**Trial arm for below-elbow amputees**

**Who needs it**
- Prosthetics clinics lend a new wearer a left myoelectric arm before the final socket is made. The stump still changes, but the hand must do real daily work.

**Volume, cost, maker**
- 200 arms a year, at a works cost of 3,500 euros or less.
- The maker is a small orthopaedic workshop with 20,000 euros for all tooling.
- A new socket must be made and fitted within two working days.

**Size and mass**
- 1.2 kg or less.
- At most 400 mm from rim to fingertips with the hand open, 110 mm across the forearm and 95 mm across the knuckles.

**Use**
- Side grip and opposed grip, changed within 2 s without the other hand.
- 50 N of pinch; shuts in 0.6 s; takes an 80 mm jar.
- The wrist is set by the other hand: all round in steps of 20° or finer, and bent at least 35° each way.
- 12 hours and 400 grips on one charge.

**Loads**
- 2 kg at the fingertips, wrist bent.
- A 250 N pull on a handle in shut fingers.
- 450 N along the forearm when leaning on the fist, and 120 N sideways on a finger.

**Safety and surroundings**
- The grip holds if power fails. A hand that dies shut can be pulled open with less than 200 N.
- Sweat, dirt and splashes.
- Skin contact to ISO 10993-1.
- Passes for a hand at a glance.

**Must fit**
- Reference stump: oval, 77 × 68 mm at the rim, 75 mm deep.
- Wrist size 50 mm.
- Two standard electrodes, 27 × 18 × 9.5 mm.
- The clinics' magnetic charging plug with five flat contacts.
- 7.4 V supply, 23 W at most.

The designer's answer:

**What the loads ask of the hand**

A handle in shut fingers settles about 40 mm from the knuckle axis, so 250 N makes 10 N m there. A 120 N sideways push at the finger's knee acts 153 mm ahead of the wrist bearing and tilts it with 18 N m. With the wrist bent 40°, 2 kg at the fingertips hangs 133 mm off the forearm's axis and turns the wrist with 2.6 N m. These three cases size the drive train, the wrist bearing and the wrist's detents.

**One strong drive instead of five small ones**

A motor in each finger would let the fingers wrap round things. But 50 N at a tip 73 mm from the knuckle needs 3.7 N m, and a gearhead that fits a finger gives a small fraction of that. Five precision drives would also take much of the 3,500 euros. One drive for all digits wins.

A long motor with a gearhead would fill most of the 90 mm between wrist pivot and knuckles, where the thumb needs room. I use a flat motor, 32 mm across and 16 mm long, with its axis square to the palm, and a bought 200:1 reducer. At the peak it gives 0.055 N m × 200 × 0.72 = 7.9 N m. The crank turns 53° at 105°/s, so the hand shuts in 0.5 s.

The crank drives the fingers by one link and the thumb by another. Over the stroke the fingers turn about 1.08 times as far as the crank and the thumb about 0.78 times. The mean pinch is therefore 7.9 / (0.073 × 1.08 + 0.086 × 0.78) = 54 N, before friction in the links.

**Holding on, and letting go when dead**

A roller backstop in the reducer holds the grip without current. Alone, it would lock a dead hand on whatever it holds. So the crank sits on the output with a tolerance ring that slips at 12 N m, below the 16 N m that the reducer holds.

With the fingers shut, the crank sees 1.08 times the knuckle torque. The handle's 10 N m becomes 10.8 N m, and the ring holds. To start opening a dead hand takes 12 / 1.08 / 0.073 = 152 N at the middle fingertip.

The fingers' lever stands nearly square to its link when they are shut, so it loses reach along with the crank as they open. The ratio falls only to 0.91, and the pull ends at 12 / 0.91 / 0.073 = 181 N. With the lever 21° nearer the wrist it would climb to 237 N.

**Fingers cut from plate**

Each finger is a rigid curved blade of 5 mm 7075 aluminium, laser-cut, with a silicone pad moulded on. Jointed fingers would wrap better but need more hinges and links in each; the cost aim decides for plate. The plate itself needs no moulds or dies, though the five pads need moulds.

Index and middle finger sit on a 6 mm square steel shaft, which turns in bronze sleeves in the chassis. Ring and little finger turn freely on their own sleeves. Springs draw them shut against a driver pin. When an object stops one of them, it gives by 12° while the others press on, and then the drive pushes it too.

**A thumb that swings under its own power**

A thumb set by the other hand would be cheaper, but the brief rules it out. A 16 mm gear motor turns a steel worm against a 28-tooth bronze wheel on the thumb's carrier. With a 19:1 gearhead it gives 0.0054 × 19 × 0.80 × 0.95 × 28 × 0.38 = 0.83 N m, against an estimated 0.6 N m from the glove, and swings the thumb in 0.84 s. At 26:1 it would give 1.1 N m but take 1.14 s, too long for a change of grip in 2 s. The worm's lead angle of 4.8° lets it hold without current. A second tolerance ring slips at 2.5 N m, so that a knock spares the teeth.

The thumb's link meets it close to the swing axis, so swinging hardly opens or shuts the thumb. The two motors run in turn, which keeps the draw to 7.4 V × 3.1 A = 23 W.

**A wrist set by the other hand**

The wrist turns in a crossed-roller bearing, 25 × 41 × 8 mm, that bears 50 N m of tilt. Six sprung balls drop into 24 conical seats, which gives steps of 15°. Each ball is pressed in with 28 N, which grows to 31 N as it climbs to its seat's edge. Without friction they hold 6 × 31 N × cot 41° × 15 mm = 3.2 N m, and the wrist gives by 0.9° before they let go.

Bending is about a 5 mm pin in a fork. A sprung lock pin of 4.5 mm engages keyholes every 20°, up to 40° each way. With the wrist straight, the handle's pull acts 49 mm from that axis and loads the lock pin, at 14 mm, with 250 × 49 / 14 = 875 N, or 55 MPa in shear. At 40° both are about double.

A knurled union nut frees the hand after about three turns, without tools. A coaxial plug carries supply and signals through the turning joint.

**A socket that can be replaced**

Laminating over plaster costs hand work at every change of the stump. I print an inner socket and an outer shell in PETG, both with walls of about 3 mm, thicker where the shell bulges. The shell's inside is nowhere wider than its mouth, so the socket slides out once four M4 screws and their nuts are taken out, and a new one goes into the same shell. Photopolymer resin would give a finer surface, but residues can irritate skin, so I keep it to the charging port.

The socket holds by suction: a bead seals on the stump, every opening is sealed, and a one-way valve lets air out. Heavy pulls ask for more, so a shoulder harness is to come with every arm; the model has only its buttons so far. Its two straps end in keyholes and slip onto steel buttons, which sit under two of the four screws, on opposite sides of the forearm.

**Power and skin**

Two flat cells of 1,150 mAh lie between the stump's end and the wrist. Twelve hours at about 52 mA use 624 mAh. Four hundred grips at 3 A for 1 s use 333 mAh. About 190 mAh is left for thumb swings.

The electrodes' leads and the valve's tube lie in loops, so they can be plugged in with the socket drawn out. Four cores pass the wrist's bend through a slot in the hand's base.

A silicone glove with nails, 1 mm thick and 1.6 mm at the cuff, keeps dirt and splashes out of the hand. A seamless one needs a mould and core for the whole hand with its thumb. Three simpler mouldings, bonded on flush laps of at least 10 mm, suit the tooling budget better. PETG covers keep the glove off the crank, the links and the main motor. Two O-rings keep sweat out of the wrist.

**Assembly and service**

The crank is pressed onto the reducer before the motor is fitted, so that an anvil can back the output and spare its bearing. The middle finger slides in between its sleeves, and the square shaft then takes the other fingers one by one. The hand's base, with the thumb drive built in, is dowelled and screwed to the chassis. Thumb, springs, board, wrist and covers follow. The glove goes on last and rolls off for service; two screws then free the palm cover.

**Check against the brief**

- Mass: about 1.1 kg estimated against 1.2 kg, which leaves 0.1 kg for the harness; to be weighed with it.
- Length, hand open: about 358 mm. Forearm: about 104 mm over the harness buttons and their screws. Knuckles: about 84 mm. All met.
- Pinch of 50 N: not shown. The mean is 54 N, but mid-stroke gives 7.9 / (0.073 × 1.12 + 0.086 × 0.80) = 52 N, less friction in the links; to be tested over the whole stroke and at full thumb swing. If it falls short, the links need longer levers.
- Shutting in 0.6 s: met at 0.5 s if the motor holds 3,500 rpm and loses under 0.1 s in running up.
- Change of grip in 2 s: not shown yet. Opening, swinging the thumb and shutting again take 0.5 + 0.84 + 0.5 = 1.84 s, which leaves 0.16 s for three run-ups; to be worked out, and timed with the motors' run-up.
- 80 mm jar: met, with 100 mm or more between opposed tips.
- Wrist steps of 15° and bend of 40°: met.
- 2 kg, wrist bent: too close to call met, and to be tested. The hand's own weight adds 0.3 to 0.4 N m to the 2.6, and the six balls hold 3.2 N m without friction, which leaves under a tenth to spare. Stronger plungers or a positive lock must add to it.
- 250 N pull: met by calculation at clutch ring and lock pin while the handle lies within 44 mm of the knuckle axis, with the ring's slip torque to be tested and the strength of fingers and links to be worked out; missed at the socket without the harness. Over 41 cm² of stump it would need 61 kPa of suction, more than I would ask of a wearer. With the harness each button takes 125 N. Its nut bears on at least 2.4 mm of the shell's wall, with 125 / (5.5 × 2.4) = 9.5 MPa, about a quarter of what printed PETG stands. How the harness sits on the wearer under such a pull is to be tested.
- 450 N and 120 N: the wrist bearing sees 18 N m of the 50 that it bears. But 120 N at the middle fingertip, 77 mm off the forearm's axis, turns the wrist with 9.2 N m against the balls' 3.2: missed there. The turn needs a positive lock, unless the clinics let it give way, which is still to be asked. The rest of the load path, with socket and stump, is to be tested.
- Grip without power: met by backstop and worm; backstop and ring hold 16 and 12 N m against the drive's 7.9.
- Dead hand below 200 N: met at the fingers only if the ring keeps to its 12 N m. At the middle fingertip it takes 152 N from shut and 181 N at the end of travel. The thumb alone takes about 250 N from shut, but opens with the fingers when these are pulled. The ring's slip torque is to be tested, as both this and the handle's pull hang on it: it must stay between 10.8 and 13.2 N m, a tolerance to be agreed with the ring's maker.
- Full day on a charge: to be tested; the sum leaves a sixth of the cells' charge.
- 7.4 V and 23 W: met. Full cells would give 8.4 V × 3.1 A = 26 W, so the control board caps the draw at 23 W.
- Sweat and splashes, ISO 10993-1, and the glove's looks: to be tested. The bonded laps are the glove's weak spot. With the wrist bent, the cuff may also be drawn onto the thumb drive's pinions, worm and carrier, which no cover shields there. In the model, which holds the cuff stiff, the first of them cut into it by 17° of bend, so a guard over them has to be added; whether the real one rubs is to be tested.
- New socket in two days: to be tested.
- Stump, wrist size, electrodes and charging plug: built to the given sizes.
- Works cost and tooling: not costed; prices for parts and moulds are needed first. Printed plastics, plate fingers, one main drive and simple glove moulds serve them.

Release waits for the tests, sums and changes called for above.

design.py (build123d, millimetres) builds the pieces and their assembly, and ends with product, the parts list, where each made piece names the folder of its shop programs. Part 1 of 3:

FILE: design.py
import functools
import math
from bisect import bisect
from itertools import accumulate

from build123d import *


# A left below-elbow arm, lying on its little-finger side. Places are given from the middle of the cuff's edge:
# x along the wrist axis to the fingers, y out of the back of the hand, z toward the thumb.
AXIS_Z = 46.5

# Forearm. Its oval sections are rolled about x; each row is x, the centre along and across the oval, and both half axes.
OVAL_ROLL = 33
SHELL = [(4, 0, 0, 29.5, 29.4), (-4, -0.4, 0, 29.6, 29.3), (-18, -1.8, 0, 33.6, 31.4), (-32, -2.4, -0.3, 36.5, 33.4), (-46, -3, -0.5, 37.7, 35),
         (-60, -2.5, -1, 38.3, 36.3), (-74, -1.5, -1.2, 39.8, 37.9), (-88, -1, -1.5, 42, 39.5), (-102, -1.5, -1.7, 44.6, 41), (-116, -2.4, -2, 46.6, 42),
         (-130, -1.8, -2, 46.2, 41.5), (-144, -1.2, -2, 44.8, 40.3), (-158, -1.2, -2, 44.6, 40)]
WALL = 3
SEAM_ANGLE, SEAM_WIDE, SEAM_PROUD = 121, 1.2, 0.2  # the ridge where each printed layer begins
MOUTH = (-1.3, -2, 42, 37.3)  # the shell's inside is nowhere wider than its mouth
MOUTH_LEAD = 1  # leads the socket in
RIM_X, RIM_TILT, RIM_GAP = -136.5, 15, 0.15
SOCKET = [(-160, *MOUTH[:2], 41.6, 36.9), (-146, *MOUTH[:2], 41.6, 36.9), (-132, *MOUTH[:2], 41.4, 36.8), (-118, -1.5, -2, 40, 35.8), (-104, -1.5, -1.7, 35.5, 32.5),
          (-90, -1.5, -1.4, 30.3, 28), (-79, -1.5, -1.2, 25, 23.4), (-72, -1.5, -1, 19.6, 18.5), (-68, -1.5, -1, 13, 12.4), (-65.5, -1.5, -1, 5, 5)]
BRIM, BRIM_HIGH, BRIM_ROUND = (44.2, 41), 6.5, 2.3
# The socket holds by suction: the brim's bead grips the stump and seals on it, every opening is sealed, and a valve lets the air out of the dome.
BRIM_BEAD, NIPPLE, AIR_WAY_D = 2.5, (3.6, 6), 1.6
RIM_SCREWS = [(-111, 54), (-120, 164), (-126, 274), (-118, 344)]  # x and angle
RIM_GRIPS = (7, 8, 6.5, 7)  # from each screw's seat to its nut's flange, which lies under the socket's inner face
HARNESS_BUTTON = (7.6, 13, 2.8, 4)  # neck and head, and the heights at which each ends; one stands under every second rim screw
VALVE_AT, VALVE_BUTTON_D = (-102, 115), 5
VALVE_BODY, VALVE_NECK, VALVE_BARB = (8, 3.4), 4.7, (2.4, 5)
RIM_DEEP, RIM_SPOT, RIM_BOSS_D = 8, 0.3, 14
NUT_BARREL, NUT_FLANGE = (5.5, 6), (9, 0.8)  # the flange is a hexagon
ELECTRODE, ELECTRODE_X, ELECTRODE_OUT = (27, 18, 9.5), -82, 5
ELECTRODE_FLANGE, ELECTRODE_SEAT, LEAD_PLUG, LEAD_PLUG_GRIP = (2.5, 1.5), 1.5, (5, 6, 1.8), 0.04
CELL, CELL_AT, CELL_SPREAD, PACK_GUARD = (8, 50, 34), (-1.5, -0.5, -45.5), 12, (2.5, 24, 12)
CELL_RIB, CELL_RIB_PITCH = 2, 18

# Charging port: a teardrop between two arcs, its point toward the elbow.
PORT_AT = (-20, 84.5)
PORT_ARC, PORT_ARC_OFFSET, PORT_ROUND, PORT_POINT = 23, 12.9, 10, 4.5
BEZEL_PROUD, BEZEL_SUNK, BEZEL_LEDGE, BEZEL_WIDE = 1.8, 1.8, 1.5, 2.2
PORT_WELL, PORT_BACK = -2.3, -3.5
FACE_GAP, FACE_RIM, FACE_TOP, FACE_RIM_TOP = 0.6, 1, 0.6, 1.5
DIMPLE_X, DIMPLE_D, MAGNET = -2, 4, (5, 2)
CONTACT_D, POINT_CONTACTS, ARC_CONTACT_R, ARC_CONTACT_STEP = 1.6, (-11.4, -8.6), 7, 26
PORT_BOARD_THICK, PORT_BOARD_INSET, CONTACT_HOLE = 1, 2.4, 1
PORT_PADS = [(2.2 * k - 6.4, 3.4) for k in range(5)]  # for the leads: the hand's plus and minus, the thermistor, the pack's minus and plus
SOLDER_ROOM = (11.5, 2.2)  # in the bezel's floor, over the leads' ends

# Wrist coupling, from the elbow side; the 50 mm ring is the middle adult wrist size.
# Under the rolled-back cuff, three turns of the knurled union nut free the hand.
RING_D, RING_BACK, RING_FLOOR, RING_FRONT, RING_FLANGE = 50, -8.5, -1.5, 11.1, (52, 1)
RING_THREAD, RING_RELIEF_D, PLUG_RELIEF = (6.5, 9.8), 48.4, (2.1, 3.6)  # M50 x 1, and where the threads run out
UNION_D, UNION_BACK, UNION_FRONT = 57, 5.5, 14.3
UNION_SEAL, UNION_RELIEF_D = (48.7, 1), 50.3  # an O-ring behind the nut's thread takes the ring's nose: it seals the thread and keeps the nut from working loose
WRIST_BEARING, WRIST_INNER_D, WRIST_BEARING_X = (25, 41, 8), 31, 3.3  # crossed rollers, which bear 50 N m of tilt
SEAL_BORE, SEAL_D, SEAL_CORD, SEAL_GROOVE = 36, 34.4, 1, (12.4, 13.9)
CROWN_THREAD, CROWN_D, CROWN_BACK = 24, 35.4, -1.2  # M24 x 1
DETENTS, DETENT_R, DETENT_D, DETENT_CONE, PLUNGERS = 24, 15, 3.1, 82, 6
PLUNGER, PLUNGER_BALL, PLUNGER_GAP, PLUNGER_STROKE = (6, 14), 3.5, 0.1, 0.9  # M6; its thread sets the gap to the crown
COAX_THREAD, COAX_PIN, COAX_SOCKET, COAX_BACK = 10, (6, 9), (12, 11), (14, 8)  # M10 x 0.75; diameter and the x at which each ends
PLUG_BASE_D, PLUG_BASE, PLUG_ROOM, PLUG_LEADS_D = 44, (14.6, 16), (24, 13), 8
FOAM_D, FOAM_THICK = 59.5, 3

# Wrist flexion: a fork, locked in steps by a waisted pin in a keyhole slot. The thick lower ear holds the pin; the upper one only guides it.
FLEX_X, FLEX_RANGE, FLEX_STEP, FLEX_PAST = 36, 40, 20, 3
UPPER_EAR, LOWER_EAR, EAR_R, FLEX_PIN = (13, 17.5), (-20, -13), 8, (5, 36)
LOCK_R, LOCK_ANGLE, LOCK_D, LOCK_GUIDE_D, LOCK_WAIST, LOCK_TRAVEL = 14, 170, 4.5, 5, (2.4, 6), 5.4
LOCK_ENDS, BUTTON_D, BUTTON_NECK_D, BUTTON_HIGH = (-22, 27.8), 8.5, 6.5, (3.7, 4.9)
LOCK_SPRING = (7.8, 0.5)  # outside and wire
SECTOR_R, SECTOR_PAST, SECTOR_TOP, KEYHOLE_WIDE = 19.5, 20, -7.9, 2.6

# Base of the hand, and the chassis that is dowelled and screwed to its tongue. Places on the chassis are x from the drive, and z.
LUG_R, LUG_HALF, LUG_LEAD, LUG_RAMP, BASE_STEP_X, BASE_TOP, BASE_BOTTOM = 8, 12.9, 0.8, 30, 45.5, 21, -21.5
LEAD_SLOT, LEAD_IN = (5, 43), 0.4  # the slot's height over the sector, and its end; the chamfer of a seat
WEB_X, TONGUE_Y, TONGUE_END, MILL_CORNER = 54, (-15, -7), 84, 3.5
TONGUE_SCREWS, TONGUE_DOWELS, TONGUE_DOWEL = [(-37, -17.5), (-23, -12)], [(-38, -11.5), (-20.5, -17.8)], (4, 14)

# Main drive, in the middle of the palm. Its heights run toward the palm's face.
DRIVE_X, DRIVE_Z, PLATE = 100, -3, (0, 7)
CHASSIS = [(-42, -7), (-21, -7), (-21, 6), (-19, 17), (-4, 27.5), (17.5, 27.5), (17.5, 20.7), (34, 20.7), (34, 15.7), (18.7, 15.7), (19.2, -1.3), (34, -1.3),
           (34, -12.6), (18.3, -12.6), (18.3, -22), (8, -33), (-14, -33), (-21, -38.5), (-28, -38.5), (-42, -22)]
REDUCER_D, REDUCER_FACE, REDUCER_FLANGE, MOTOR_FLANGE = 36, 7, 2.5, 1.5
DRIVE_SCREW_R, DRIVE_EAR_R, MOTOR_D, MOTOR_LONG, ROTOR_SHAFT_D = 21.5, 3.5, 32, 16, 4
GRIP_RATIO, GRIP_RANGE = 200, (-5, 48)  # below 0 the thumb presses into the side of the index finger
OUTPUT_D, OUTPUT_SPIGOT_D, SLIP_RING_WALL, GRIP_SLIP_WIDE = 26, 8, 0.75, 4.6
CRANK_RIM, CRANK_SEAT, CRANK_FORK, CRANK_TOP = 7.3, 12.3, (14.55, 22.65), 24.8
CRANK_CUP_R, CRANK_NECK_D, CRANK_EYE_R, CRANK_WELL = 15, 15, 4, (9.5, 3.1)
CRANK_WASHER = (4.3, 9, 0.8)  # ISO 7089
CRANK_R, CRANK_ANGLES, CRANK_PIN, CRANK_PIN_HOLE = 13, (90, 137), (3, 12), 13.5  # to the fingers and to the thumb
CRANK_MAGNET, ANGLE_MAGNET = (11.5, 291), (3, 2)  # it passes a sensor on the control board
ROD_BALL_D, ROD_NECK_D, ROD_FACE_D, ROD_HALF = 7, 4.2, 6.4, 4
ROD_EYE, ROD_SHANK, ROD_THREAD = (9.5, 3), (4.5, 10.5), 5.5

# Knuckles: a square shaft that turns in five bronze sleeves, which also space the fingers.
KNUCKLE, KNUCKLE_LUGS, KNUCKLE_LUG_R, LUG_CORNER = (126, -9), ((15.7, 20.7), (-12.6, -1.3)), 8, 1.5
SQUARE, SQUARE_PLAY, SQUARE_CORNER, SHAFT_ENDS = 6, 0.05, 0.5, (-39.5, 29)
BUSH, BUSH_FLANGE, BUSH_PLAY, END_PLAY = (10, 5.2), (12, 0.7), 0.05, 0.1
# Each finger is a rigid curved blade: its mid plane, its knee and its tip, and its depth.
BLADE, BLADE_BEND, HUB_R, SPRUNG_HUB_R = 5, 28, 6.5, 7.5
BLADES = {"index": (24, (164, -14), (161.5, -68), 9), "middle": (2, (160, -24), (152, -77), 9),
          "ring": (-16, (149.5, -40), (142, -78), 7), "little": (-33.9, (135.5, -52), (133, -71), 7)}
LEVER_R, LEVER_ANGLE, LEVER_PIN, LEVER_CHEEK, FINGER_RANGE = 12, -92, (3, 16), 3, (-6.5, 52)
HORN_REACH, HORN_WIDE = 12, 3  # two horns of the index finger meet the chassis at the ends of that range
# Ring and little finger turn on their sleeves. Springs draw them shut against the pin of a driver arm, which lies between them:
# 3 to 5 N at each tip, and the drive's whole force once they have given.
HEEL_R, HEEL_WIDE, FINGER_GIVE, GIVE_PLAY = 11, 9, 12, 0.2
DRIVER_ANGLE, DRIVER_PIN, DRIVER_THICK, DRIVER_HUB_R, DRIVER_EYE_R = -62, (4, 22), 12, 6.5, 3.5
HOOK_ANGLES, HOOK_PIN, HOOK_NECK, HOOK_OUT, FINGER_SPRING = {"ring": -122, "little": -115}, (3, 12), (1.5, 1.1), 6, (6.5, 1)
HOOK_RIDGES_D = 3.08  # the grooved half of the pin, which wedges in a hole of its nominal size
ANCHORS = {"ring": (-26, -18.3), "little": (-24, -35.5)}  # the first in the tongue, the second in the chassis

# Thumb. Places are along its swing axis, from where the link's ball lies on that axis at half opening.
SWING_AT, SWING_HEADING, SWING_RANGE = (76, -14.6, 5.5), -19, 80
TAIL, TAIL_LEAN, THUMB_RANGE = 16, 17, (-3.5, 38)
TAIL_BLOCK, THUMB_THICK = (-7, 1.8, 4.5), 8  # behind, before and below the ball
THUMB_BLADE, THUMB_BLADE_DEEP = ((33, 22), (83, 23.8)), 9  # knee and tip from the pivot
STUD_BALL_D, STUD_NECK_D, STUD_NECK, STUD_MOUTH_D, STUD_SCREWED = 5, 2, (4.5, 5.5), 4.5, 4.5  # its thread sets where the thumb shuts
STUD_FLARE_D, STUD_SEAT_HIGH = 5.7, 0.15  # the countersink in which the stud leans, and the cone that keeps its ball in
CUP_THREAD, CUP_DEEP, CUP_SLOT = 6, 1, (1.5, 1.2)  # M6
THUMB_PIN, THUMB_BUSH = (4, 16), (6, 8.3)
CARRIER_HALF, CARRIER_ROUND_R, CARRIER_GAP, CARRIER_WALL, CHEEK_R, CARRIER_CHAMFER = 7.5, 9, 8.4, 6, 5, 3
CARRIER_MAGNET_ANGLES, SWING_SENSOR, SWING_SENSOR_AT = (-115, -165), (6, 6, 3), (59, -11)  # one magnet shows its north pole, the other its south
MODULE, TEETH, HELIX, BACKLASH = 0.8, 28, 4.8, 0.08
# The wheel sits on the carrier's hub with a tolerance ring that slips at 2.5 N m, so a knock on the thumb spares the teeth.
HUB_BACK, HUB_LONG, HUB_D, SWING_SLIP_WIDE, WHEEL_ROOM_D = -29, 7, 14, 6, 25
AXLE_D, AXLE_SPIGOT, AXLE_HEAD = 10, (9, 8.5), (13, 1.2)
WORM_CENTRES, WORM_THREAD, WORM_SHANK_D, WORM_BORE = 16, 12, 6, 11.5
WORM_BEARING, WORM_INNER_D, COLUMN_R = (4, 13, 5), 6.9, 8.3  # 624
WORM_CLIP_GROOVE = 0.65  # DIN 6799 3.2
# The thumb's motor stands beside the worm on a foot of the base, and two equal pinions join them.
THUMB_MOTOR, THUMB_MOTOR_PILOT, THUMB_MOTOR_SCREW_R, FOOT_THICK = (16, 44), (6, 1.5), 5.5, 2.5
PINION_MODULE, PINION_TEETH, PINION_WIDE, PINION_TOP, PINION_SHAFT_D, SHAFT_FLAT = 0.5, 33, 3, -23, 3, 0.5

# Control board on two spacers, covers and the off switch; all placed like the chassis' outline.
BOARD, BOARD_AT, BOARD_THICK, BOARD_CORNER, BOARD_CUT = (40, 26), (-12.5, -20.5), 1.2, 2, 6
POST, POSTS, POST_THREADS = (5, 20), [(-20, -29), (4, -29)], (6, 7)  # M3 below and above
COVER_WALL, COVER_BOSS_D, BACK_BOSSES, BACK_BOSS_HIGH = 1.6, 7.5, [(-10, -27), (0, 23)], 5
PALM_WALL, PALM_BOSS_D, PALM_BOSS_HIGH, PALM_FOOT_D = 2, 9, 3, 7
CRANK_ROOM, CARRIER_WAY_R, CARRIER_WAY_PAST = 0.6, 22, 30  # the palm cover is hollowed where the crank and the thumb's carrier pass
PALM_FEET = [(-44, -12, -TONGUE_Y[0]), (KNUCKLE[0] - DRIVE_X - 2.5, -5.5, KNUCKLE_LUG_R - KNUCKLE[1])]  # on the tongue and on a knuckle lug
SWITCH_AT, SWITCH, SWITCH_SEAT = (-10, 19), (7, 7), 19.2

# Glove. Each row of the palm: thumb-side edge, little-finger edge, depth to the palm and to the back, fullness, heading.
GLOVE_WALL, CUFF_WALL = 1, 1.6
PALM = [
    ((-12, 0, 31), (-12, 0, -31), 31, 31, 2, 0),
    ((0, 0, 31), (0, 0, -31), 31, 31, 2, 0),
    ((12, 0, 31), (12, 0, -31), 31, 31, 2, 0),
    ((25, 0, 30.5), (25, 0, -30.5), 31, 30, 2, 0),
    ((38, 0, 30.5), (38, 0, -31), 32.5, 28.5, 2.1, 0),
    ((50, 0, 32), (50, -1, -33), 33, 27.5, 2.2, 0),
    ((60, -1, 33), (60, -3, -37), 33, 27, 2.4, 0),
    ((74, -1, 34), (72, -7, -42), 33.5, 27, 2.6, 0),
    ((88, 0, 35), (84, -11, -45), 30, 27, 2.7, 0),
    ((102, 1, 36), (96, -13, -46), 27, 26, 2.8, 0),
    ((116, 3, 34), (107, -14, -46), 24, 23, 2.8, -4),
    ((127, 1.5, 35), (116, -16, -46), 23.5, 20.5, 3, -15),
    ((137, -1, 35.5), (123, -21, -45.5), 17, 19, 3.4, -32),
    ((146, -8, 35.5), (127, -31, -44), 12, 13, 3.8, -48),
]
# Each row of a digit: centre, half width, half depth; the last is its tip.
DIGITS = {
    "index": [((153.5, -17, 25), 10, 11), ((161, -28, 25), 10, 11), ((163, -41, 25), 9.8, 10), ((163, -54, 25), 9.6, 9.8), ((161, -65, 25), 9.6, 9.6), ((160, -74, 25), 7.8, 7.4), (161, -80.5, 25)],
    "middle": [((149, -23, 4), 9.8, 11), ((156.5, -35, 4), 10, 11), ((157, -49, 4), 9.8, 11), ((155.5, -62, 4), 9.4, 9.6), ((151, -74, 4), 9.5, 9.4), ((148.5, -83, 4), 7.6, 7.4), (149, -90.5, 4)],
    "ring": [((143, -33, -16), 8.4, 8.6), ((148, -44, -16), 8.8, 9.4), ((146.5, -55, -16), 9.2, 10.2), ((145, -66, -16), 8.8, 8.6), ((141.5, -76, -16), 9.2, 9.4), ((139.5, -84, -16), 7.4, 7.2), (139, -90, -16)],
    "little": [((131, -40, -35), 8.2, 8.6), ((135, -47, -35), 8.2, 8.6), ((135, -56, -35), 8.6, 9.4), ((135, -63, -35), 8.2, 8.6), ((133, -70, -35), 8.6, 8.8), ((131.5, -77, -35), 7, 7), (131, -82, -35)],
    "thumb": [((104, -15.5, 39), 18.5, 15.5), ((122, -26.5, 43.5), 13, 10.5), ((136, -33.5, 43.5), 13.5, 10.8), ((149, -40, 44.5), 13.6, 10.3), ((158.5, -46, 45), 12.4, 9.6), ((165, -50, 45), 9.4, 7.2), (170, -52.5, 45)],
}
THUMB_FROM, THUMB_BACK, THUMB_ROOT = (98, -11, 8), (0, -0.2, 1), (6, -1)
# Each fold: both ends, how far it reaches, and how it moves the skin.
FOLDS = {
    "wrist roll": ((50, 26, 16), (57, 2, 33), 14, (0, 1.5, 2.5)),
    "heel of the hand": ((58, -14, 30), (65, -38, 2), 14, (0, -1.5, 1)),
    "back of the thumb": ((66, 16, 28), (92, 16, 30), 18, (0, 1.5, 1.5)),
    "root of the thenar": ((70, -32, 18), (71, -35, 6), 13, (0, -1.8, 0.5)),
    "thenar": ((78, -29, 26), (98, -30, 26), 14, (0, -2.5, -1.5)),
    "thenar dent": ((84, -31, 14), (100, -28, 13), 10, (0, 4.5, 0.5)),
    "thenar fold": ((76, -37, -2), (110, -27, 9), 13, (0, -5.5, 0.5)),
    "life line": ((86, -37, -12), (114, -27, 4), 9, (0, 2, 1.5)),
    "ball of the hand": ((70, -34, -22), (80, -36, -24), 18, (0, -2.5, -1)),
    "hypothenar": ((88, -35, -27), (106, -32, -28), 22, (3, -7, -1)),
    "finger roll": ((127, -21, 14), (124, -30, -12), 15, (5, -8, 0)),
    "end of the roll": ((125, -31, -18), (116, -31, -36), 15, (2, -8, -1)),
    "corner of the roll": ((118, -30, -30), (118, -28, -40), 10, (-4, -5, 0)),
    "side crease": ((111, -33, -26), (108, -30, -40), 8, (0, 4, 1.5)),
    "wrist bone": ((52, 17, -24), (62, 17, -25), 16, (0, 2.5, -2.5)),
    "back of the hand": ((99, 18, -15), (112, 17, -8), 30, (0, 6, 0)),
    "edge of the back": ((68, 19, -27), (78, 18, -27), 18, (0, 3, -1)),
    "little knuckle": ((129, 0, -33), (132, -3, -38), 13, (1, 1.5, -0.5)),
    "pad of the palm": ((102, -29, 8), (124, -23, 14), 15, (0, -2.5, 0)),
    "root of the index": ((116, -18, 24), (130, -15, 26), 13, (0, -3.5, 0.8)),
    "near wrist crease": ((42, -24, 21), (44, -32, 2), 5, (0, 0.7, -0.3)),
    "far wrist crease": ((50, -22, 24), (53, -33, 2), 5, (0, 0.7, -0.3)),
    "web fold": ((102, 9, 37), (113, 19, 27), 17, (0, 3, 4)),
    "web dent": ((109, 10, 35), (112, 3, 36), 9, (-1, 0, -2)),
    "web ridge": ((124, 15, 29), (125, 1, 36), 11, (1.5, 0.5, 2.5)),
    "knuckle crease": ((136, 4, 35), (129, -9, 35), 9, (-1, 0, -3.5)),
    "index knuckle": ((137, 11, 29), (147, 1, 30), 14, (1, 2, 1.5)),
}
# Wrinkles across the thumb's knuckle: how far each lies along the thumb from its row. The fingers have a crease inside each joint's row.
KNUCKLE_ROW, WRINKLES, WRINKLE, CREASE_ROWS, CREASE = 2, (-6, -1.5, 3), (2.8, 0.5), (1, 3), (3.5, 0.8)
# Each nail: width, length, and how far its middle lies behind the digit's last row.
NAILS, NAIL_PROUD = {"index": (11, 12, 2), "middle": (11, 12, 1.5), "ring": (10, 11, 1.5), "little": (9, 10, 2), "thumb": (15, 15, 4)}, 0.5

# Standard screws: head diameter and height, key.
BUTTON_HEADS = {3: (5.7, 1.65, 2), 4: (7.6, 2.2, 2.5)}  # ISO 7380
CAP_HEADS = {2.5: (4.5, 2.5, 2), 3: (5.5, 3, 2.5), 4: (7, 4, 3)}  # ISO 4762
SUNK_HEAD_D = 3.8  # ISO 7046 M2
E_CLIPS = {3.2: (7, 0.6), 5: (11, 0.7)}  # DIN 6799
UP, DOWN = (Align.CENTER, Align.CENTER, Align.MIN), (Align.CENTER, Align.CENTER, Align.MAX)


def polar(radius, angle, centre=(0, 0)):
    return centre[0] + radius * math.cos(math.radians(angle)), centre[1] + radius * math.sin(math.radians(angle))


# What follows from the sizes.
WRIST = Plane.YZ
FOREARM = WRIST * Rot(0, 0, OVAL_ROLL)
RIM = Pos(0, 0, RIM_X) * Rot(RIM_TILT, 0, 0)
PALM_PLANE = Plane.XZ.shift_origin((DRIVE_X, 0, 0))
DRIVE = Plane.XZ.shift_origin((DRIVE_X, 0, DRIVE_Z))
ALONG_SWING, ACROSS_SWING = (Vector(*polar(1, SWING_HEADING + turn)) for turn in (0, 90))
SWING = Plane(SWING_AT, x_dir=ACROSS_SWING, z_dir=ALONG_SWING)
PIVOT_R = TAIL * (1 + math.cos(math.radians(TAIL_LEAN))) / 2
THUMB = Plane(SWING.from_local_coords((0, PIVOT_R, 0)), x_dir=ALONG_SWING, z_dir=-ACROSS_SWING)
THUMB_SOCKET = Plane((*polar(TAIL, -90 - TAIL_LEAN), 0), x_dir=(0, 0, 1), z_dir=(*polar(1, -TAIL_LEAN), 0))
CARRIER_BACK = HUB_BACK + HUB_LONG
CARRIER_FRONT = CARRIER_BACK + CARRIER_WALL
CARRIER_MAGNETS = [Plane((*polar(CARRIER_ROUND_R, angle), CARRIER_BACK + CARRIER_WALL / 2), z_dir=(*polar(1, angle), 0)) for angle in CARRIER_MAGNET_ANGLES]
WHEEL_BACK, WHEEL_FRONT = HUB_BACK + END_PLAY, CARRIER_BACK - END_PLAY
WHEEL_PITCH_D = MODULE * TEETH / math.cos(math.radians(HELIX))
WORM_PITCH_D, WORM_LEAD = 2 * WORM_CENTRES - WHEEL_PITCH_D, math.pi * WHEEL_PITCH_D / TEETH
WORM = Plane(SWING.from_local_coords((WORM_CENTRES, 0, HUB_BACK + HUB_LONG / 2)), x_dir=-ACROSS_SWING, z_dir=(0, 0, 1))
WORM_TOP, WORM_BOTTOM, WORM_TAIL = (z - WORM.origin.Z for z in (BASE_TOP, BASE_BOTTOM, PINION_TOP))
COLUMN = (WORM.origin.X, WORM.origin.Y)
THUMB_MOTOR_AT, FOOT_TOP = (COLUMN[0] + PINION_MODULE * PINION_TEETH, COLUMN[1]), BASE_BOTTOM + FOOT_THICK
THUMB_MOTOR_SCREWS = [(0, side * THUMB_MOTOR_SCREW_R) for side in (1, -1)]
WRIST_BEARING_FRONT = WRIST_BEARING_X + WRIST_BEARING[2]
DETENT_DEEP = DETENT_D / 2 / math.tan(math.radians(DETENT_CONE / 2))
PLUNGER_PLACES = [polar(DETENT_R, 360 * k / PLUNGERS) for k in range(PLUNGERS)]
LOCK_AT = polar(LOCK_R, LOCK_ANGLE, (FLEX_X, 0))
KEYHOLES = [LOCK_ANGLE + turn for turn in range(-FLEX_RANGE, FLEX_RANGE + 1, FLEX_STEP)]
CONTACTS = [(x, 0) for x in POINT_CONTACTS] + [polar(ARC_CONTACT_R, k * ARC_CONTACT_STEP, (DIMPLE_X, 0)) for k in (-1, 0, 1)]
DRIVE_SCREWS = [polar(DRIVE_SCREW_R, 45 + 90 * k) for k in range(4)]
CRANK_PINS = [polar(CRANK_R, angle) for angle in CRANK_ANGLES]
FINGER_BALL, THUMB_BALL = (DRIVE.from_local_coords((*pin, sum(CRANK_FORK) / 2)) for pin in CRANK_PINS)
LEVER_BALL = Vector(*polar(LEVER_R, LEVER_ANGLE, KNUCKLE), BLADES["middle"][0] + BLADE / 2 + ROD_HALF + END_PLAY / 2)
CHEEK_Z = LEVER_BALL.Z + ROD_HALF + END_PLAY / 2
TAIL_BALL = THUMB.from_local_coords(THUMB_SOCKET.origin)
STUD_LONG = (THUMB_BALL - TAIL_BALL).length - ROD_SHANK[1] + STUD_SCREWED
STUD_SEAT = math.sqrt(STUD_BALL_D ** 2 - STUD_MOUTH_D ** 2) / 2
CUP_FACE = CUP_DEEP - STUD_BALL_D / 2
# Where each sleeve's flange begins, and the way that it lies from there
BUSH_SEATS = [(KNUCKLE_LUGS[0][1] + END_PLAY, 1), (KNUCKLE_LUGS[1][1] + END_PLAY, 1), (KNUCKLE_LUGS[1][0] - END_PLAY, -1),
              *((BLADES[name][0] - BLADE / 2 - END_PLAY, -1) for name in HOOK_ANGLES)]
DRIVER_Z = BUSH_SEATS[3][0] - BUSH_FLANGE[1] - DRIVER_THICK / 2
CLIP_SEATS = (BUSH_SEATS[4][0] - BUSH_FLANGE[1] - END_PLAY - E_CLIPS[5][1], BLADES["index"][0] + BLADE / 2 + END_PLAY)
BOARD_SEAT = PLATE[1] + POST[1]


# ---- The hand's skin: smooth patches through the rows of palm and digits. Glove, pads and covers are layers of it.

def mix(*terms):
    """The sum of weight x point over (weight, point) pairs."""
    return tuple(sum(w * p[k] for w, p in terms) for k in range(len(terms[0][1])))


def mean(points):
    return mix(*((1 / len(points), p) for p in points))


def palm_ring(radial, ulnar, palm, back, fullness, heading):
    """20 points at even steps round a section, from the thumb side over the palm."""
    middle, half = (Vector(radial) + Vector(ulnar)) / 2, (Vector(radial) - Vector(ulnar)) / 2
    dorsal, ring = Vector(0, 1, 0).rotate(Axis.Z, heading), []
    for way, depth in ((1, -palm), (-1, back)):
        turns = [k * math.pi / 100 for k in range(101)]
        fine = [middle + half * way * math.copysign(abs(math.cos(t)) ** (2 / fullness), math.cos(t)) + dorsal * depth * abs(math.sin(t)) ** (2 / fullness) for t in turns]
        run = [0, *accumulate((b - a).length for a, b in zip(fine, fine[1:]))]
        for step in (run[-1] * k / 10 for k in range(10)):
            i = bisect(run, step) - 1
            ring.append(tuple(fine[i] + (fine[i + 1] - fine[i]) * ((step - run[i]) / (run[i + 1] - run[i]))))
    return ring


def digit_planes(name):
    """A plane at each row of a digit: z along the digit, y toward its nail."""
    line = [Vector(row[0]) for row in DIGITS[name][:-1]] + [Vector(DIGITS[name][-1])]
    ways = [(after - before).normalized() for before, after in zip([Vector(THUMB_FROM) if name == "thumb" else line[0], *line], line[1:])]
    return [Plane(at, x_dir=Vector(THUMB_BACK).cross(way) if name == "thumb" else (0, 0, -1), z_dir=way) for at, way in zip(line, ways)]


def oval(plane, width, depth, count):
    return [tuple(plane.from_local_coords((width * math.cos(2 * math.pi * k / count), depth * math.sin(2 * math.pi * k / count)))) for k in range(count)]


class Cage:
    """Rings of points joined by quads, which a smooth skin of curved patches passes through. Each quad has a label: (part, row, column)."""

    def __init__(self, folds=()):
        self.points, self.quads, self.folds = [], {}, folds

    def add(self, points):
        self.points += [tuple(p) for p in points]
        return list(range(len(self.points) - len(points), len(self.points)))

    def band(self, part, row, near, far):
        for k in range(len(near)):
            self.quads[part, row, k] = (near[k - 1], near[k], far[k], far[k - 1])

    def cap(self, part, row, ring, tip):
        """Closes a ring with a dome of n x n quads."""
        n, at = len(ring) // 4, self.points
        rim = [(i, 0) for i in range(n)] + [(n, j) for j in range(n)] + [(n - i, n) for i in range(n)] + [(0, n - j) for j in range(n)]
        grid, centre = dict(zip(rim, ring)), mean([at[k] for k in ring])
        for i in range(1, n):
            for j in range(1, n):
                u, v = i / n - 0.5, j / n - 0.5
                rise = 1 - 2.6 * (u * u + v * v)
                grid[i, j], = self.add([mix((u, at[grid[n, j]]), (-u, at[grid[0, j]]), (v, at[grid[i, n]]), (-v, at[grid[i, 0]]), (rise, tip), (1 - rise, centre))])
        for i in range(n):
            for j in range(n):
                self.quads[part, row, i * n + j] = (grid[i, j], grid[i + 1, j], grid[i + 1, j + 1], grid[i, j + 1])

    def digit(self, name, root, first=0):
        """Grows a finger or the thumb from the loop of points at its root."""
        count = len(root)
        rings = [oval(plane, *row[1:], count) for plane, row in zip(digit_planes(name), DIGITS[name])][first:]
        near = min((root[k:] + root[:k] for k in range(count)), key=lambda loop: sum(math.dist(self.points[i], p) ** 2 for i, p in zip(loop, rings[0])))
        for row, ring in enumerate(rings, first):
            self.band(name, row, near, near := self.add(ring))
        self.cap(name, first + len(rings), near[count // 8:] + near[:count // 8], DIGITS[name][-1])

    def relax(self, chosen):
        """Draws these points toward their neighbours, which rounds a crotch into a web."""
        beside = {k: [self.points[q[q.index(k) - 1]] for q in self.quads.values() if k in q] for k in chosen}
        for k in chosen:
            self.points[k] = mix((0.3, self.points[k]), (0.7, mean(beside[k])))

    def nets(self, values):
        """The 4 x 4 control net of each quad's patch, and the point of the skin at each corner."""
        sides = {(q[k], q[k - 3]): (q[k - 1], q[k - 2]) for q in self.quads.values() for k in range(4)}
        round_about, inner = {}, {}
        for a, b in sides:
            round_about.setdefault(a, []).append(b)
        for (a, b), (c, d) in sides.items():
            n = len(round_about[a])
            inner[a, b] = mix((n / (n + 5), values[a]), (2 / (n + 5), values[b]), (2 / (n + 5), values[c]), (1 / (n + 5), values[d]))
        corner = {a: mean([inner[a, b] for b in ends]) for a, ends in round_about.items()}

        def edge(a, b):
            return mean([inner[s] for s in ((a, b), (a, sides.get((b, a), (0, 0))[1])) if s in inner])

        return {label: [[corner[a], edge(a, d), edge(d, a), corner[d]], [edge(a, b), inner[a, b], inner[d, a], edge(d, c)],
                        [edge(b, a), inner[b, c], inner[c, d], edge(c, d)], [corner[b], edge(b, c), edge(c, b), corner[c]]]
                for label, (a, b, c, d) in self.quads.items()}, corner

    @functools.cached_property
    def smooth(self):
        """Control nets of place and outward direction, drawn out until the skin meets the rings."""
        at, normals = [Vector(p) for p in self.points], {}
        for a, b, c, d in self.quads.values():
            for k in (a, b, c, d):
                normals[k] = normals.get(k, Vector()) + (at[c] - at[a]).cross(at[d] - at[b]).normalized()
        values = goals = {k: (*at[k], *normal.normalized()) for k, normal in normals.items()}
        for _ in range(3):
            corner = self.nets(values)[1]
            values = {k: mix((1, values[k]), (1, goal), (-1, corner[k])) for k, goal in goals.items()}
        return self.nets(values)[0]

    @functools.cache
    def patch(self, label):
        """One patch's net, made finer where a fold reaches it."""
        net = self.smooth[label]
        near = [fold for fold in self.folds if math.dist(net[0][0][:3], mean(fold[:2])) < math.dist(*fold[:2]) / 2 + fold[2] + 40]
        sample, through = sampling()
        spots = both_ways(sample, net) if near else []
        moved = [[folded(spot, near) for spot in line] for line in spots]
        return net if moved == spots else both_ways(through, moved)

    def net(self, label, depth):
        return [[mix((1, p[:3]), (-depth, p[3:])) for p in line] for line in self.patch(label)]

    def rims(self, labels, depth):
        """The control points of each free edge of these patches, by its two corners."""
        sides = {}
        for label in labels:
            net, corners = self.net(label, depth), self.quads[label]
            for k, rim in enumerate(([line[0] for line in net], net[-1], [line[-1] for line in net][::-1], net[0][::-1])):
                sides[corners[k], corners[k - 3]] = rim
        return {(a, b): rim for (a, b), rim in sides.items() if (b, a) not in sides}

    def faces(self, labels, depth):
        return [Face.make_bezier_surface(self.net(label, depth)) for label in labels]

    def layer(self, labels, outside, inside):
        """The solid between two depths under these patches."""
        return self.stack([(labels, outside, inside)])

    def stack(self, layers):
        """The solid of several layers, each just under the one before: its patches, and its two depths."""
        faces, above = [], []
        for labels, outside, inside in [*layers, ([], layers[-1][2], None)]:
            faces += self.faces([label for label in self.quads if (label in labels) != (label in above)], outside)
            faces += self.walls(labels, outside, inside)
            above = labels
        return Solid(Shell(faces))

    def walls(self, labels, outside, inside):
        return [Face.make_bezier_surface(list(pair)) for pair in zip(self.rims(labels, outside).values(), self.rims(labels, inside).values())]


def pushed(point, folds):
    """A point of the smooth hand, moved by the folds that reach it."""
    moves = [(1, point)]
    for a, b, width, push in folds:
        middle, half = mean([a, b]), math.dist(a, b) / 2
        along = sum((p - m) * (q - m) for p, q, m in zip(point, b, middle)) / half
        depth = 1 - (along / (half + width)) ** 2 - (math.dist(point, middle) ** 2 - along ** 2) / width ** 2
        if depth > 0:
            moves.append((depth ** 3, push))
    return mix(*moves)


def folded(spot, folds):
    """The place and outward direction of a spot of skin, once folded."""
    place = pushed(spot[:3], folds)
    if place == spot[:3]:
        return spot
    out = Vector(spot[3:])
    across = out.cross(Vector(3, 2, 1)).normalized()
    a, b = (Vector(pushed(mix((1, spot[:3]), (0.01, tuple(way))), folds)) - Vector(place) for way in (across, out.normalized().cross(across)))
    return (*place, *(a.cross(b).normalized() * out.length))


def blend(degree, t):
    return [math.comb(degree, k) * t ** k * (1 - t) ** (degree - k) for k in range(degree + 1)]


def both_ways(matrix, net):
    """The matrix applied to a net of points along its rows and its columns."""
    for _ in range(2):
        net = [[mix(*zip(weights, line)) for line in net] for weights in matrix]
    return net


@functools.cache
def sampling(degree=7):
    """Matrices that sample a cubic patch, and that lay a finer patch through the samples."""
    spots = [(1 - math.cos(math.pi * k / degree)) / 2 for k in range(degree + 1)]
    rows = [blend(degree, t) + [float(t == s) for s in spots] for t in spots]
    for k in range(degree + 1):
        pivot = [v / rows[k][k] for v in rows[k]]
        rows = [pivot if i == k else [v - row[k] * p for v, p in zip(row, pivot)] for i, row in enumerate(rows)]
    return [blend(3, t) for t in spots], [row[degree + 1:] for row in rows]


def digit_folds(name):
    """A digit's wrinkles or creases, as folds."""
    planes = digit_planes(name)
    lines = [(KNUCKLE_ROW, along, 1, *WRINKLE) for along in WRINKLES] if name == "thumb" else [(row, 0, -1, CREASE[0], -CREASE[1]) for row in CREASE_ROWS]
    folds = []
    for row, along, side, reach, proud in lines:
        plane, (_, width, depth) = planes[row], DIGITS[name][row]
        ends = [tuple(plane.from_local_coords((end * 0.55 * width, side * 0.92 * depth, along))) for end in (-1, 1)]
        folds.append((*ends, reach, tuple(plane.y_dir * side * proud)))
    return folds


@functools.cache
def hand():
    """The cage of the whole hand: the thumb grows from a window in the palm, the fingers from its last ring."""
    cage = Cage([*FOLDS.values(), *(fold for name in DIGITS for fold in digit_folds(name))])
    rings = [cage.add(palm_ring(*row)) for row in PALM]
    for row in range(len(rings) - 1):
        cage.band("palm", row, rings[row], rings[row + 1])
    row, column = THUMB_ROOT
    for i in range(row, row + 4):
        for k in range(column + 1, column + 5):
            del cage.quads["palm", i, k % 20]
    root = ([rings[row][column + k] for k in range(4)] + [rings[row + i][column + 4] for i in range(4)]
            + [rings[row + 4][column + 4 - k] for k in range(4)] + [rings[row + 4 - i][column] for i in range(4)])
    cage.digit("thumb", root)
    cage.relax(root[6:15])
    last, at = rings[-1], cage.points
    webs = [last[0], *cage.add([mean([at[last[k]], at[last[-k]]]) for k in (3, 5, 7)]), last[10]]
    for f, name in enumerate(BLADES):
        cage.digit(name, [webs[f], *last[2 * f + 1:2 * f + 4], webs[f + 1], *(last[k - 2 * f - 3] for k in range(3))])
    cage.relax(webs[1:4])
    return cage


@functools.cache
def lone_digit(name):
    """The cage of one digit, domed off a little behind its second row."""
    cage, count = Cage(digit_folds(name)), 16 if name == "thumb" else 8
    plane, (_, width, depth) = digit_planes(name)[1], DIGITS[name][1]
    root = cage.add(oval(plane.offset(-6), 0.85 * width, 0.85 * depth, count))
    cage.digit(name, root, first=1)
    back = root[::-1]
    cage.cap(name, 0, back[count // 8 - 1:] + back[:count // 8 - 1], tuple(plane.from_local_coords((0, 0, -10))))
    return cage


def palm_patches(rows, columns):
    return [label for label in hand().quads if label[0] == "palm" and label[1] in rows and label[2] in columns]


def glove_layers(zone):
    """The glove's three mouldings, each as an outer and an inner half of the wall. The halves end a row apart, so every seam is a flush lap
    of 10 mm or more, which is bonded."""
    thumb = [label for label in hand().quads if label[0] == "thumb"]
    halves = []
    for cuff, root in ((palm_patches(range(1, 6), range(20)), palm_patches(range(6, 12), (18, 19, *range(7)))), (palm_patches(range(1, 5), range(20)), palm_patches(range(5, 11), (19, *range(6))))):
        rest = [label for label in hand().quads if label not in cuff + root + thumb and label[:2] != ("palm", 0)]
        halves.append({"cuff": cuff, "thumb": root + thumb, "hand": rest}[zone])
    hem = [(palm_patches((1, 2), range(20)), GLOVE_WALL, CUFF_WALL)] if zone == "cuff" else []
    return [(halves[0], 0, GLOVE_WALL / 2), (halves[1], GLOVE_WALL / 2, GLOVE_WALL), *hem]


def nail(name):
    """A rounded plate that stands proud of a digit's back, rooted in the glove's wall."""
    width, length, behind = NAILS[name]
    plane = digit_planes(name)[-1]
    with BuildPart() as plate:
        with BuildSketch(Plane(plane.origin - plane.z_dir * behind, x_dir=plane.x_dir, z_dir=plane.y_dir)):
            RectangleRounded(width, length, 0.42 * width)
        extrude(amount=width)
        add(hand().layer([label for label in hand().quads if label[0] == name and label[1] > 3], -NAIL_PROUD, GLOVE_WALL / 3), mode=Mode.INTERSECT)
    return plate.part


# ---- Sketches that several pieces use.

def section(*corners):
    """The half section of a round piece through (diameter, z) corners; a third figure chamfers that corner."""
    points, out = [Vector(corner[0] / 2, corner[1]) for corner in corners], []
    for k, corner in enumerate(corners):
        sides = [points[k - 1], points[(k + 1) % len(points)]]
        out += [points[k] + (side - points[k]).normalized() * corner[2] for side in sides] if len(corner) > 2 else [points[k]]
    with BuildSketch(Plane.XZ) as half:
        Polygon(*out, align=None)
    return half.sketch


def teardrop(inset, z):
    with BuildSketch(Plane.XY.offset(z)) as drop:
        for side, mode in ((1, Mode.ADD), (-1, Mode.INTERSECT)):
            with Locations((0, side * PORT_ARC_OFFSET)):
                Circle(PORT_ARC - inset, mode=mode)
        fillet(drop.vertices().sort_by(Axis.X)[-1], PORT_ROUND - inset)
        fillet(drop.vertices().sort_by(Axis.X)[0], PORT_POINT - inset)
    return drop.sketch


def band(a, radius_a, b, radius_b):
    """Two circles and what lies between them."""
    heading = math.degrees(math.atan2(b[1] - a[1], b[0] - a[0]))
    spread = math.degrees(math.acos((radius_a - radius_b) / math.dist(a, b)))
    with BuildSketch() as link:
        for centre, radius in ((a, radius_a), (b, radius_b)):
            with Locations(centre):
                Circle(radius)
        Polygon(polar(radius_a, heading - spread, a), polar(radius_b, heading - spread, b), polar(radius_b, heading + spread, b), polar(radius_a, heading + spread, a), align=None)
    return link.sketch


def blade(knee, tip, depth):
    """A digit's bent bar, from its pivot at the origin."""
    with BuildSketch() as bar:
        with BuildLine() as middle:
            FilletPolyline((0, 0), knee, tip, radius=BLADE_BEND)
        SlotArc(middle.wire(), depth)
    return bar.sketch


def hexagon(z, across):
    with BuildSketch(Plane.XY.offset(z)) as flats:
        RegularPolygon(across / 2, 6, major_radius=False)
    return flats.sketch


def corner_near(sketch, point):
    return sketch.vertices().sort_by_distance(point)[0]


# ---- Forearm.

def ovals(rows, inset=0, frame=Location()):
    """The smooth body through a forearm's rows."""
    with BuildPart() as body:
        for x, along, across, long, short in rows:
            with BuildSketch(Plane(frame * Pos(along, across, x))):
                Ellipse(long - inset, short - inset)
        loft()
    return body.part


def shell_room():
    return [(x, *((along, across) if short - WALL < MOUTH[3] else MOUTH[:2]), min(long - WALL, MOUTH[2]), min(short - WALL, MOUTH[3])) for x, along, across, long, short in SHELL]


def socket_room():
    """The stump's room: the socket's rows, moved in by the wall square to its slope."""
    rows = []
    for k, (x, along, across, long, short) in enumerate(SOCKET):
        before, after = SOCKET[max(k - 1, 0)], SOCKET[min(k + 1, len(SOCKET) - 1)]
        slope = math.atan2(before[3] - after[3], after[0] - before[0])
        rows.append((x - WALL * math.sin(slope), along, across, long - WALL * math.cos(slope), short - WALL * math.cos(slope)))
    return rows


@functools.cache
def spot(x, angle, on_socket=False):
    """The plane that touches the shell, or the socket, at this place; its x points to the wrist."""
    way = Vector(*polar(1, angle))
    hits = ovals(SOCKET if on_socket else SHELL).find_intersection_points(Axis((0, 0, x), way))
    point, normal = max(hits, key=lambda hit: hit[0].dot(way))
    return Plane(point, x_dir=Vector(0, 0, 1) - normal * normal.Z, z_dir=normal)


def screw_seats():
    return [spot(*place).offset(-RIM_SPOT) for place in RIM_SCREWS]


def electrode_seats():
    return [spot(ELECTRODE_X, angle, True) for angle in (0, 180)]


def make_forearm_shell():
    rib_face, rib_front, reach = CELL_SPREAD + CELL[0] / 2, CELL_AT[2] + CELL[2] / 2, 16
    with BuildPart() as room:
        add(ovals(shell_room()))
        split(bisect_by=Plane.XY.offset(RING_BACK), keep=Keep.BOTTOM)
        # Two ribs on each side carry a cell
        with BuildSketch(*(Plane.XZ.offset(side * CELL_RIB_PITCH / 2) for side in (-1, 1))) as ribs:
            for side in (-1, 1):
                corners = [(rib_face, rib_front), (rib_face + reach, rib_front + reach), (RING_D, rib_front + reach), (RING_D, rib_front - CELL[2]), (rib_face, rib_front - CELL[2])]
                Polygon(*((CELL_AT[0] + side * u, x) for u, x in corners[::-side]), align=None)
        extrude(ribs.sketch, CELL_RIB / 2, both=True, mode=Mode.SUBTRACT)
    with BuildPart() as seam:
        with Locations(Pos(0, 0, -1) * Rot(0, 0, SEAM_ANGLE)):
            Box(RING_D, SEAM_WIDE, 1 - SHELL[-2][0] + 10, align=(Align.MIN, Align.CENTER, Align.MAX))
        add(ovals(SHELL, -SEAM_PROUD), mode=Mode.INTERSECT)
    with BuildPart() as shell:
        add(ovals(SHELL))
        add(seam.part)
        add(room.part, mode=Mode.SUBTRACT)
        with Locations((0, 0, RING_BACK - 0.5)):
            Cylinder(RING_D / 2 + 0.1, RING_D, align=UP, mode=Mode.SUBTRACT)
        split(bisect_by=Plane(RIM).offset(RIM_GAP))
        chamfer(shell.faces().filter_by(Plane(RIM))[0].inner_wires()[0].edges(), MOUTH_LEAD)
        with Locations(*screw_seats()):
            Cylinder(BUTTON_HEADS[4][0] / 2 + 0.2, 2, align=UP, mode=Mode.SUBTRACT)
            Hole(NUT_BARREL[0] / 2 + 0.1, RIM_DEEP)
        with Locations(spot(*VALVE_AT)):
            Hole(VALVE_BUTTON_D / 2 + 0.1, RIM_DEEP)
        extrude(spot(*PORT_AT) * teardrop(-0.1, -BEZEL_SUNK), 5, mode=Mode.SUBTRACT)
        extrude(spot(*PORT_AT) * teardrop(BEZEL_LEDGE - 0.1, 0), -7, mode=Mode.SUBTRACT)
    return shell.part

def make_inner_socket():
    """Built on its rim plane, the brim below it."""
    frame = RIM.inverse()
    seats, dome = [frame * seat.location for seat in screw_seats()], frame * Pos(*SOCKET[-1][1:3], SOCKET[-1][0])
    with BuildPart() as bosses:
        with Locations(*seats):
            Cylinder(RIM_BOSS_D / 2, 2 * RIM_DEEP, align=DOWN)
        add(ovals(shell_room(), 0.3, frame), mode=Mode.INTERSECT)
    with BuildPart() as socket:
        add(ovals(SOCKET, frame=frame))
        add(bosses.part)
        # A flat seat all round each electrode's window
        with Locations(*(frame * seat.offset(ELECTRODE_SEAT).location for seat in electrode_seats())):
            Box(ELECTRODE[0] + 2 * ELECTRODE_FLANGE[0], ELECTRODE[1] + 2 * ELECTRODE_FLANGE[0], ELECTRODE[2], align=DOWN)
            Box(ELECTRODE[0] + 0.3, ELECTRODE[1] + 0.3, 3 * ELECTRODE[2], mode=Mode.SUBTRACT)
        with Locations(dome):
            Cylinder(NIPPLE[0] / 2, NIPPLE[1], align=UP)
            Hole(AIR_WAY_D / 2, NIPPLE[1])
            Cylinder(AIR_WAY_D / 2, NIPPLE[1], align=UP, mode=Mode.SUBTRACT)
        add(ovals(socket_room(), frame=frame), mode=Mode.SUBTRACT)
        split(bisect_by=Plane.XY)
        lean = math.cos(math.radians(RIM_TILT))
        with BuildPart() as brim:
            with BuildSketch(), Locations((MOUTH[0], MOUTH[1] / lean)):
                Ellipse(*BRIM)
                Ellipse(SOCKET[0][3] - WALL - BRIM_BEAD, (SOCKET[0][4] - WALL - BRIM_BEAD) / lean, mode=Mode.SUBTRACT)
            extrude(amount=-BRIM_HIGH)
            fillet(brim.edges().group_by(Axis.Z)[0], BRIM_ROUND)
            fillet(brim.edges().group_by(Axis.Z)[-1].sort_by(SortBy.LENGTH)[0], BRIM_BEAD / 2)
        for seat, grip in zip(seats, RIM_GRIPS):
            extrude(seat * hexagon(-grip, NUT_FLANGE[0] + 0.4), -RIM_DEEP, mode=Mode.SUBTRACT)
            with Locations(seat):
                Hole(NUT_BARREL[0] / 2 + 0.1, 2 * RIM_DEEP)
    return socket.part


def make_port_bezel():
    with BuildPart() as bezel:
        extrude(teardrop(0, -BEZEL_SUNK), BEZEL_SUNK + BEZEL_PROUD)
        fillet(bezel.edges().group_by(Axis.Z)[-1], 1.2)
        extrude(teardrop(BEZEL_LEDGE, -BEZEL_SUNK), PORT_BACK + BEZEL_SUNK)
        extrude(teardrop(BEZEL_WIDE, PORT_WELL), 5, mode=Mode.SUBTRACT)
        with Locations(*CONTACTS):
            Hole(CONTACT_D / 2 + 0.1)
        with BuildSketch(Plane.XY.offset(PORT_BACK)), Locations(mean(PORT_PADS)):
            RectangleRounded(*SOLDER_ROOM, 0.3)
        extrude(amount=PORT_WELL - PORT_BACK, mode=Mode.SUBTRACT)
    return bezel.part


def make_port_face():
    with BuildPart() as face:
        extrude(teardrop(BEZEL_WIDE + FACE_GAP, PORT_WELL), FACE_RIM_TOP - PORT_WELL)
        extrude(teardrop(BEZEL_WIDE + FACE_GAP + FACE_RIM, FACE_TOP), 2, mode=Mode.SUBTRACT)
        fillet(face.edges().group_by(Axis.Z)[-1], 0.4)
        with Locations((DIMPLE_X, 0, FACE_TOP)):
            Cone(DIMPLE_D / 4, DIMPLE_D / 2, 0.25, align=DOWN, mode=Mode.SUBTRACT)
        with Locations((DIMPLE_X, 0, PORT_WELL)):
            Hole(MAGNET[0] / 2 + 0.05, MAGNET[1])
        with Locations(*CONTACTS):
            Hole(CONTACT_D / 2 + 0.1)
    return face.part


def make_port_board():
    with BuildPart() as board:
        extrude(teardrop(PORT_BOARD_INSET, 0), PORT_BOARD_THICK)
        with Locations(*CONTACTS):
            Hole(CONTACT_HOLE / 2)
    return board.part


def make_contact():
    top, tail = FACE_TOP + 0.1, PORT_BACK - PORT_BOARD_THICK - 0.5
    with BuildPart() as contact:
        revolve(section((0, top), (CONTACT_D, top, 0.15), (CONTACT_D, PORT_BACK), (0.9, PORT_BACK), (0.9, tail), (0, tail)))
    return contact.part


def make_rim_nut():
    with BuildPart() as nut:
        revolve(section((4, NUT_BARREL[1]), (*NUT_BARREL, 0.3), (NUT_BARREL[0], 0), (4, 0)))
        extrude(hexagon(0, NUT_FLANGE[0]), -NUT_FLANGE[1])
    return nut.part


def make_harness_button():
    """It stands in a rim screw's seat; the keyhole of a harness strap slips under its head."""
    (neck, head, under, top), bore = HARNESS_BUTTON, 4.3
    with BuildPart() as button:
        revolve(section((bore, 0), (neck, 0), (neck, under), (head, under, 0.3), (head, top, 0.3), (bore, top)))
    return button.part


def make_socket_valve():
    (d, long), (barb, reach), under = VALVE_BODY, VALVE_BARB, -VALVE_NECK
    with BuildPart() as valve:
        revolve(section((0, 0), (VALVE_BUTTON_D, 0, 0.4), (VALVE_BUTTON_D, under), (d, under), (d, under - long, 0.5), (0, under - long)))
        with Locations(Plane.YZ.shift_origin((0, 0, under - long / 2))):
            Cylinder(barb / 2, d / 2 + reach, align=UP)
    return valve.part


def make_electrode():
    (long, wide, high), (rim, thick) = ELECTRODE, ELECTRODE_FLANGE
    with BuildPart() as electrode:
        with Locations((0, 0, ELECTRODE_OUT)):
            Box(long, wide, high - 0.3, align=DOWN)
        fillet(electrode.edges().filter_by(Axis.Z), 1.5)
        with BuildSketch(Plane.XY.offset(ELECTRODE_SEAT)):
            RectangleRounded(long + 2 * rim, wide + 2 * rim, rim + 1.5)
        extrude(amount=thick)
        with Locations((0, 0, ELECTRODE_OUT - high)), GridLocations(8.5, 0, 3, 1):
            Box(4.5, 12, 1, align=UP)
        add(electrode_socket() * make_lead_plug(LEAD_PLUG_GRIP), mode=Mode.SUBTRACT)
    return electrode.part


def electrode_socket():
    return Location(Plane((ELECTRODE[0] / 2, 0, ELECTRODE_OUT - 1.3), x_dir=(0, 1, 0), z_dir=(1, 0, 0)))


def make_lead_plug(smaller=0):
    """Half of it enters its socket, which is that much smaller and grips it; one bevelled edge keys it."""
    wide, long, thick = LEAD_PLUG
    with BuildPart() as plug:
        Box(wide - smaller, thick - smaller, long)
        chamfer(plug.edges().filter_by(Axis.Z).sort_by_distance((wide, thick, 0))[0], thick / 3)
    return plug.part


def make_pack_guard():
    with BuildPart() as guard:
        Box(*PACK_GUARD)
    return guard.part


def make_cell():
    with BuildPart() as cell:
        Box(*CELL)
        fillet(cell.edges().filter_by(Axis.Y), 2.5)
    return cell.part


# ---- Wrist. The round pieces have their z on the wrist axis.

def make_wrist_ring():
    shell_end, (start, end), (flange, thick), seat, room = SHELL[0][0], RING_THREAD, RING_FLANGE, WRIST_BEARING[1], CROWN_D + 1.6
    with BuildPart() as ring:
        revolve(section((COAX_THREAD, RING_BACK), (RING_D, RING_BACK, 0.5), (RING_D, shell_end), (flange, shell_end), (flange, shell_end + thick), (RING_RELIEF_D, shell_end + thick),
                        (RING_RELIEF_D, start), (RING_D, start), (RING_D, end, 0.3), (UNION_SEAL[0], end), (UNION_SEAL[0], RING_FRONT, 0.2), (seat, RING_FRONT, LEAD_IN),
                        (seat, WRIST_BEARING_X), (room, WRIST_BEARING_X), (room, RING_FLOOR), (COAX_THREAD, RING_FLOOR)))
        with Locations(*PLUNGER_PLACES):
            Hole(PLUNGER[0] / 2, -RING_BACK)
    return ring.part


def make_union_nut():
    with BuildPart() as nut:
        revolve(section((RING_D, UNION_BACK, 0.3), (UNION_D, UNION_BACK, 0.6), (UNION_D, UNION_FRONT, 0.6), (SEAL_BORE, UNION_FRONT, LEAD_IN), (SEAL_BORE, WRIST_BEARING_FRONT),
                        (UNION_RELIEF_D, WRIST_BEARING_FRONT), (UNION_RELIEF_D, RING_THREAD[1]), (RING_D, RING_THREAD[1])))
    return nut.part


def make_detent_crown():
    face, boss = WRIST_BEARING_X - 0.4, WRIST_INNER_D - 0.3
    with BuildPart() as crown:
        revolve(section((CROWN_THREAD, CROWN_BACK), (CROWN_D, CROWN_BACK, 0.3), (CROWN_D, face), (boss, face), (boss, WRIST_BEARING_X), (CROWN_THREAD, WRIST_BEARING_X)))
        with Locations((0, 0, CROWN_BACK)), PolarLocations(DETENT_R, DETENTS):
            Cone(DETENT_D / 2, 0, DETENT_DEEP, align=UP, mode=Mode.SUBTRACT)
    return crown.part


def plug_blank():
    journal, neck, shoulder, end = WRIST_BEARING[0], SEAL_BORE - 0.3, WRIST_INNER_D - 0.3, FLEX_X + EAR_R
    (run_out, relief), socket, (near, far) = PLUG_RELIEF, COAX_SOCKET[0] + 0.05, SEAL_GROOVE
    return section((socket, CROWN_BACK, 0.3), (CROWN_THREAD, CROWN_BACK, 0.6), (CROWN_THREAD, run_out), (CROWN_THREAD - 1.5, run_out), (CROWN_THREAD - 1.5, relief),
                   (journal, relief, 0.3), (journal, WRIST_BEARING_FRONT), (shoulder, WRIST_BEARING_FRONT), (shoulder, WRIST_BEARING_FRONT + 0.3), (neck, WRIST_BEARING_FRONT + 0.3, 0.2),
                   (neck, near), (SEAL_D, near), (SEAL_D, far), (neck, far), (neck, PLUG_BASE[0]), (PLUG_BASE_D, PLUG_BASE[0]), (PLUG_BASE_D, end),
                   (PLUG_ROOM[0], end), PLUG_ROOM, (PLUG_LEADS_D, PLUG_ROOM[1]), (PLUG_LEADS_D, COAX_SOCKET[1]), (socket, COAX_SOCKET[1]))


def make_wrist_plug():
    with BuildPart() as plug:
        revolve(plug_blank())
        split(bisect_by=Plane.XY.offset(PLUG_BASE[1]), keep=Keep.BOTTOM)
        for (low, high), lock_hole in ((UPPER_EAR, LOCK_GUIDE_D), (LOWER_EAR, LOCK_D + 0.03)):
            with BuildSketch(Plane.XZ.offset(-high)):
                with Locations((0, FLEX_X)):
                    Circle(EAR_R)
                    Rectangle(2 * EAR_R, FLEX_X - PLUG_BASE[1], align=(Align.CENTER, Align.MAX))
                    Circle(FLEX_PIN[0] / 2 + 0.015, mode=Mode.SUBTRACT)
                with Locations(LOCK_AT[::-1]):
                    Circle(lock_hole / 2, mode=Mode.SUBTRACT)
            extrude(amount=high - low)
    return plug.part


def make_foam_ring():
    with BuildPart() as ring:
        with BuildSketch():
            Circle(FOAM_D / 2)
            Circle(PLUG_BASE_D / 2, mode=Mode.SUBTRACT)
        extrude(amount=FOAM_THICK)
    return ring.part


def make_lock_pin():
    d, (low, high), groove = LOCK_D - 0.02, LOCK_ENDS, LOWER_EAR[0] - E_CLIPS[3.2][1] - 0.05
    waist = (SECTOR_TOP + 0.2, SECTOR_TOP + 0.2 + LOCK_WAIST[1])
    with BuildPart() as pin:
        revolve(section((0, low), (d, low, 0.3), (d, groove), (3.2, groove), (3.2, LOWER_EAR[0]), (d, LOWER_EAR[0]), (d, waist[0]), (LOCK_WAIST[0], waist[0]),
                        (LOCK_WAIST[0], waist[1]), (d, waist[1]), (d, high, 0.3), (0, high)))
    return pin.part
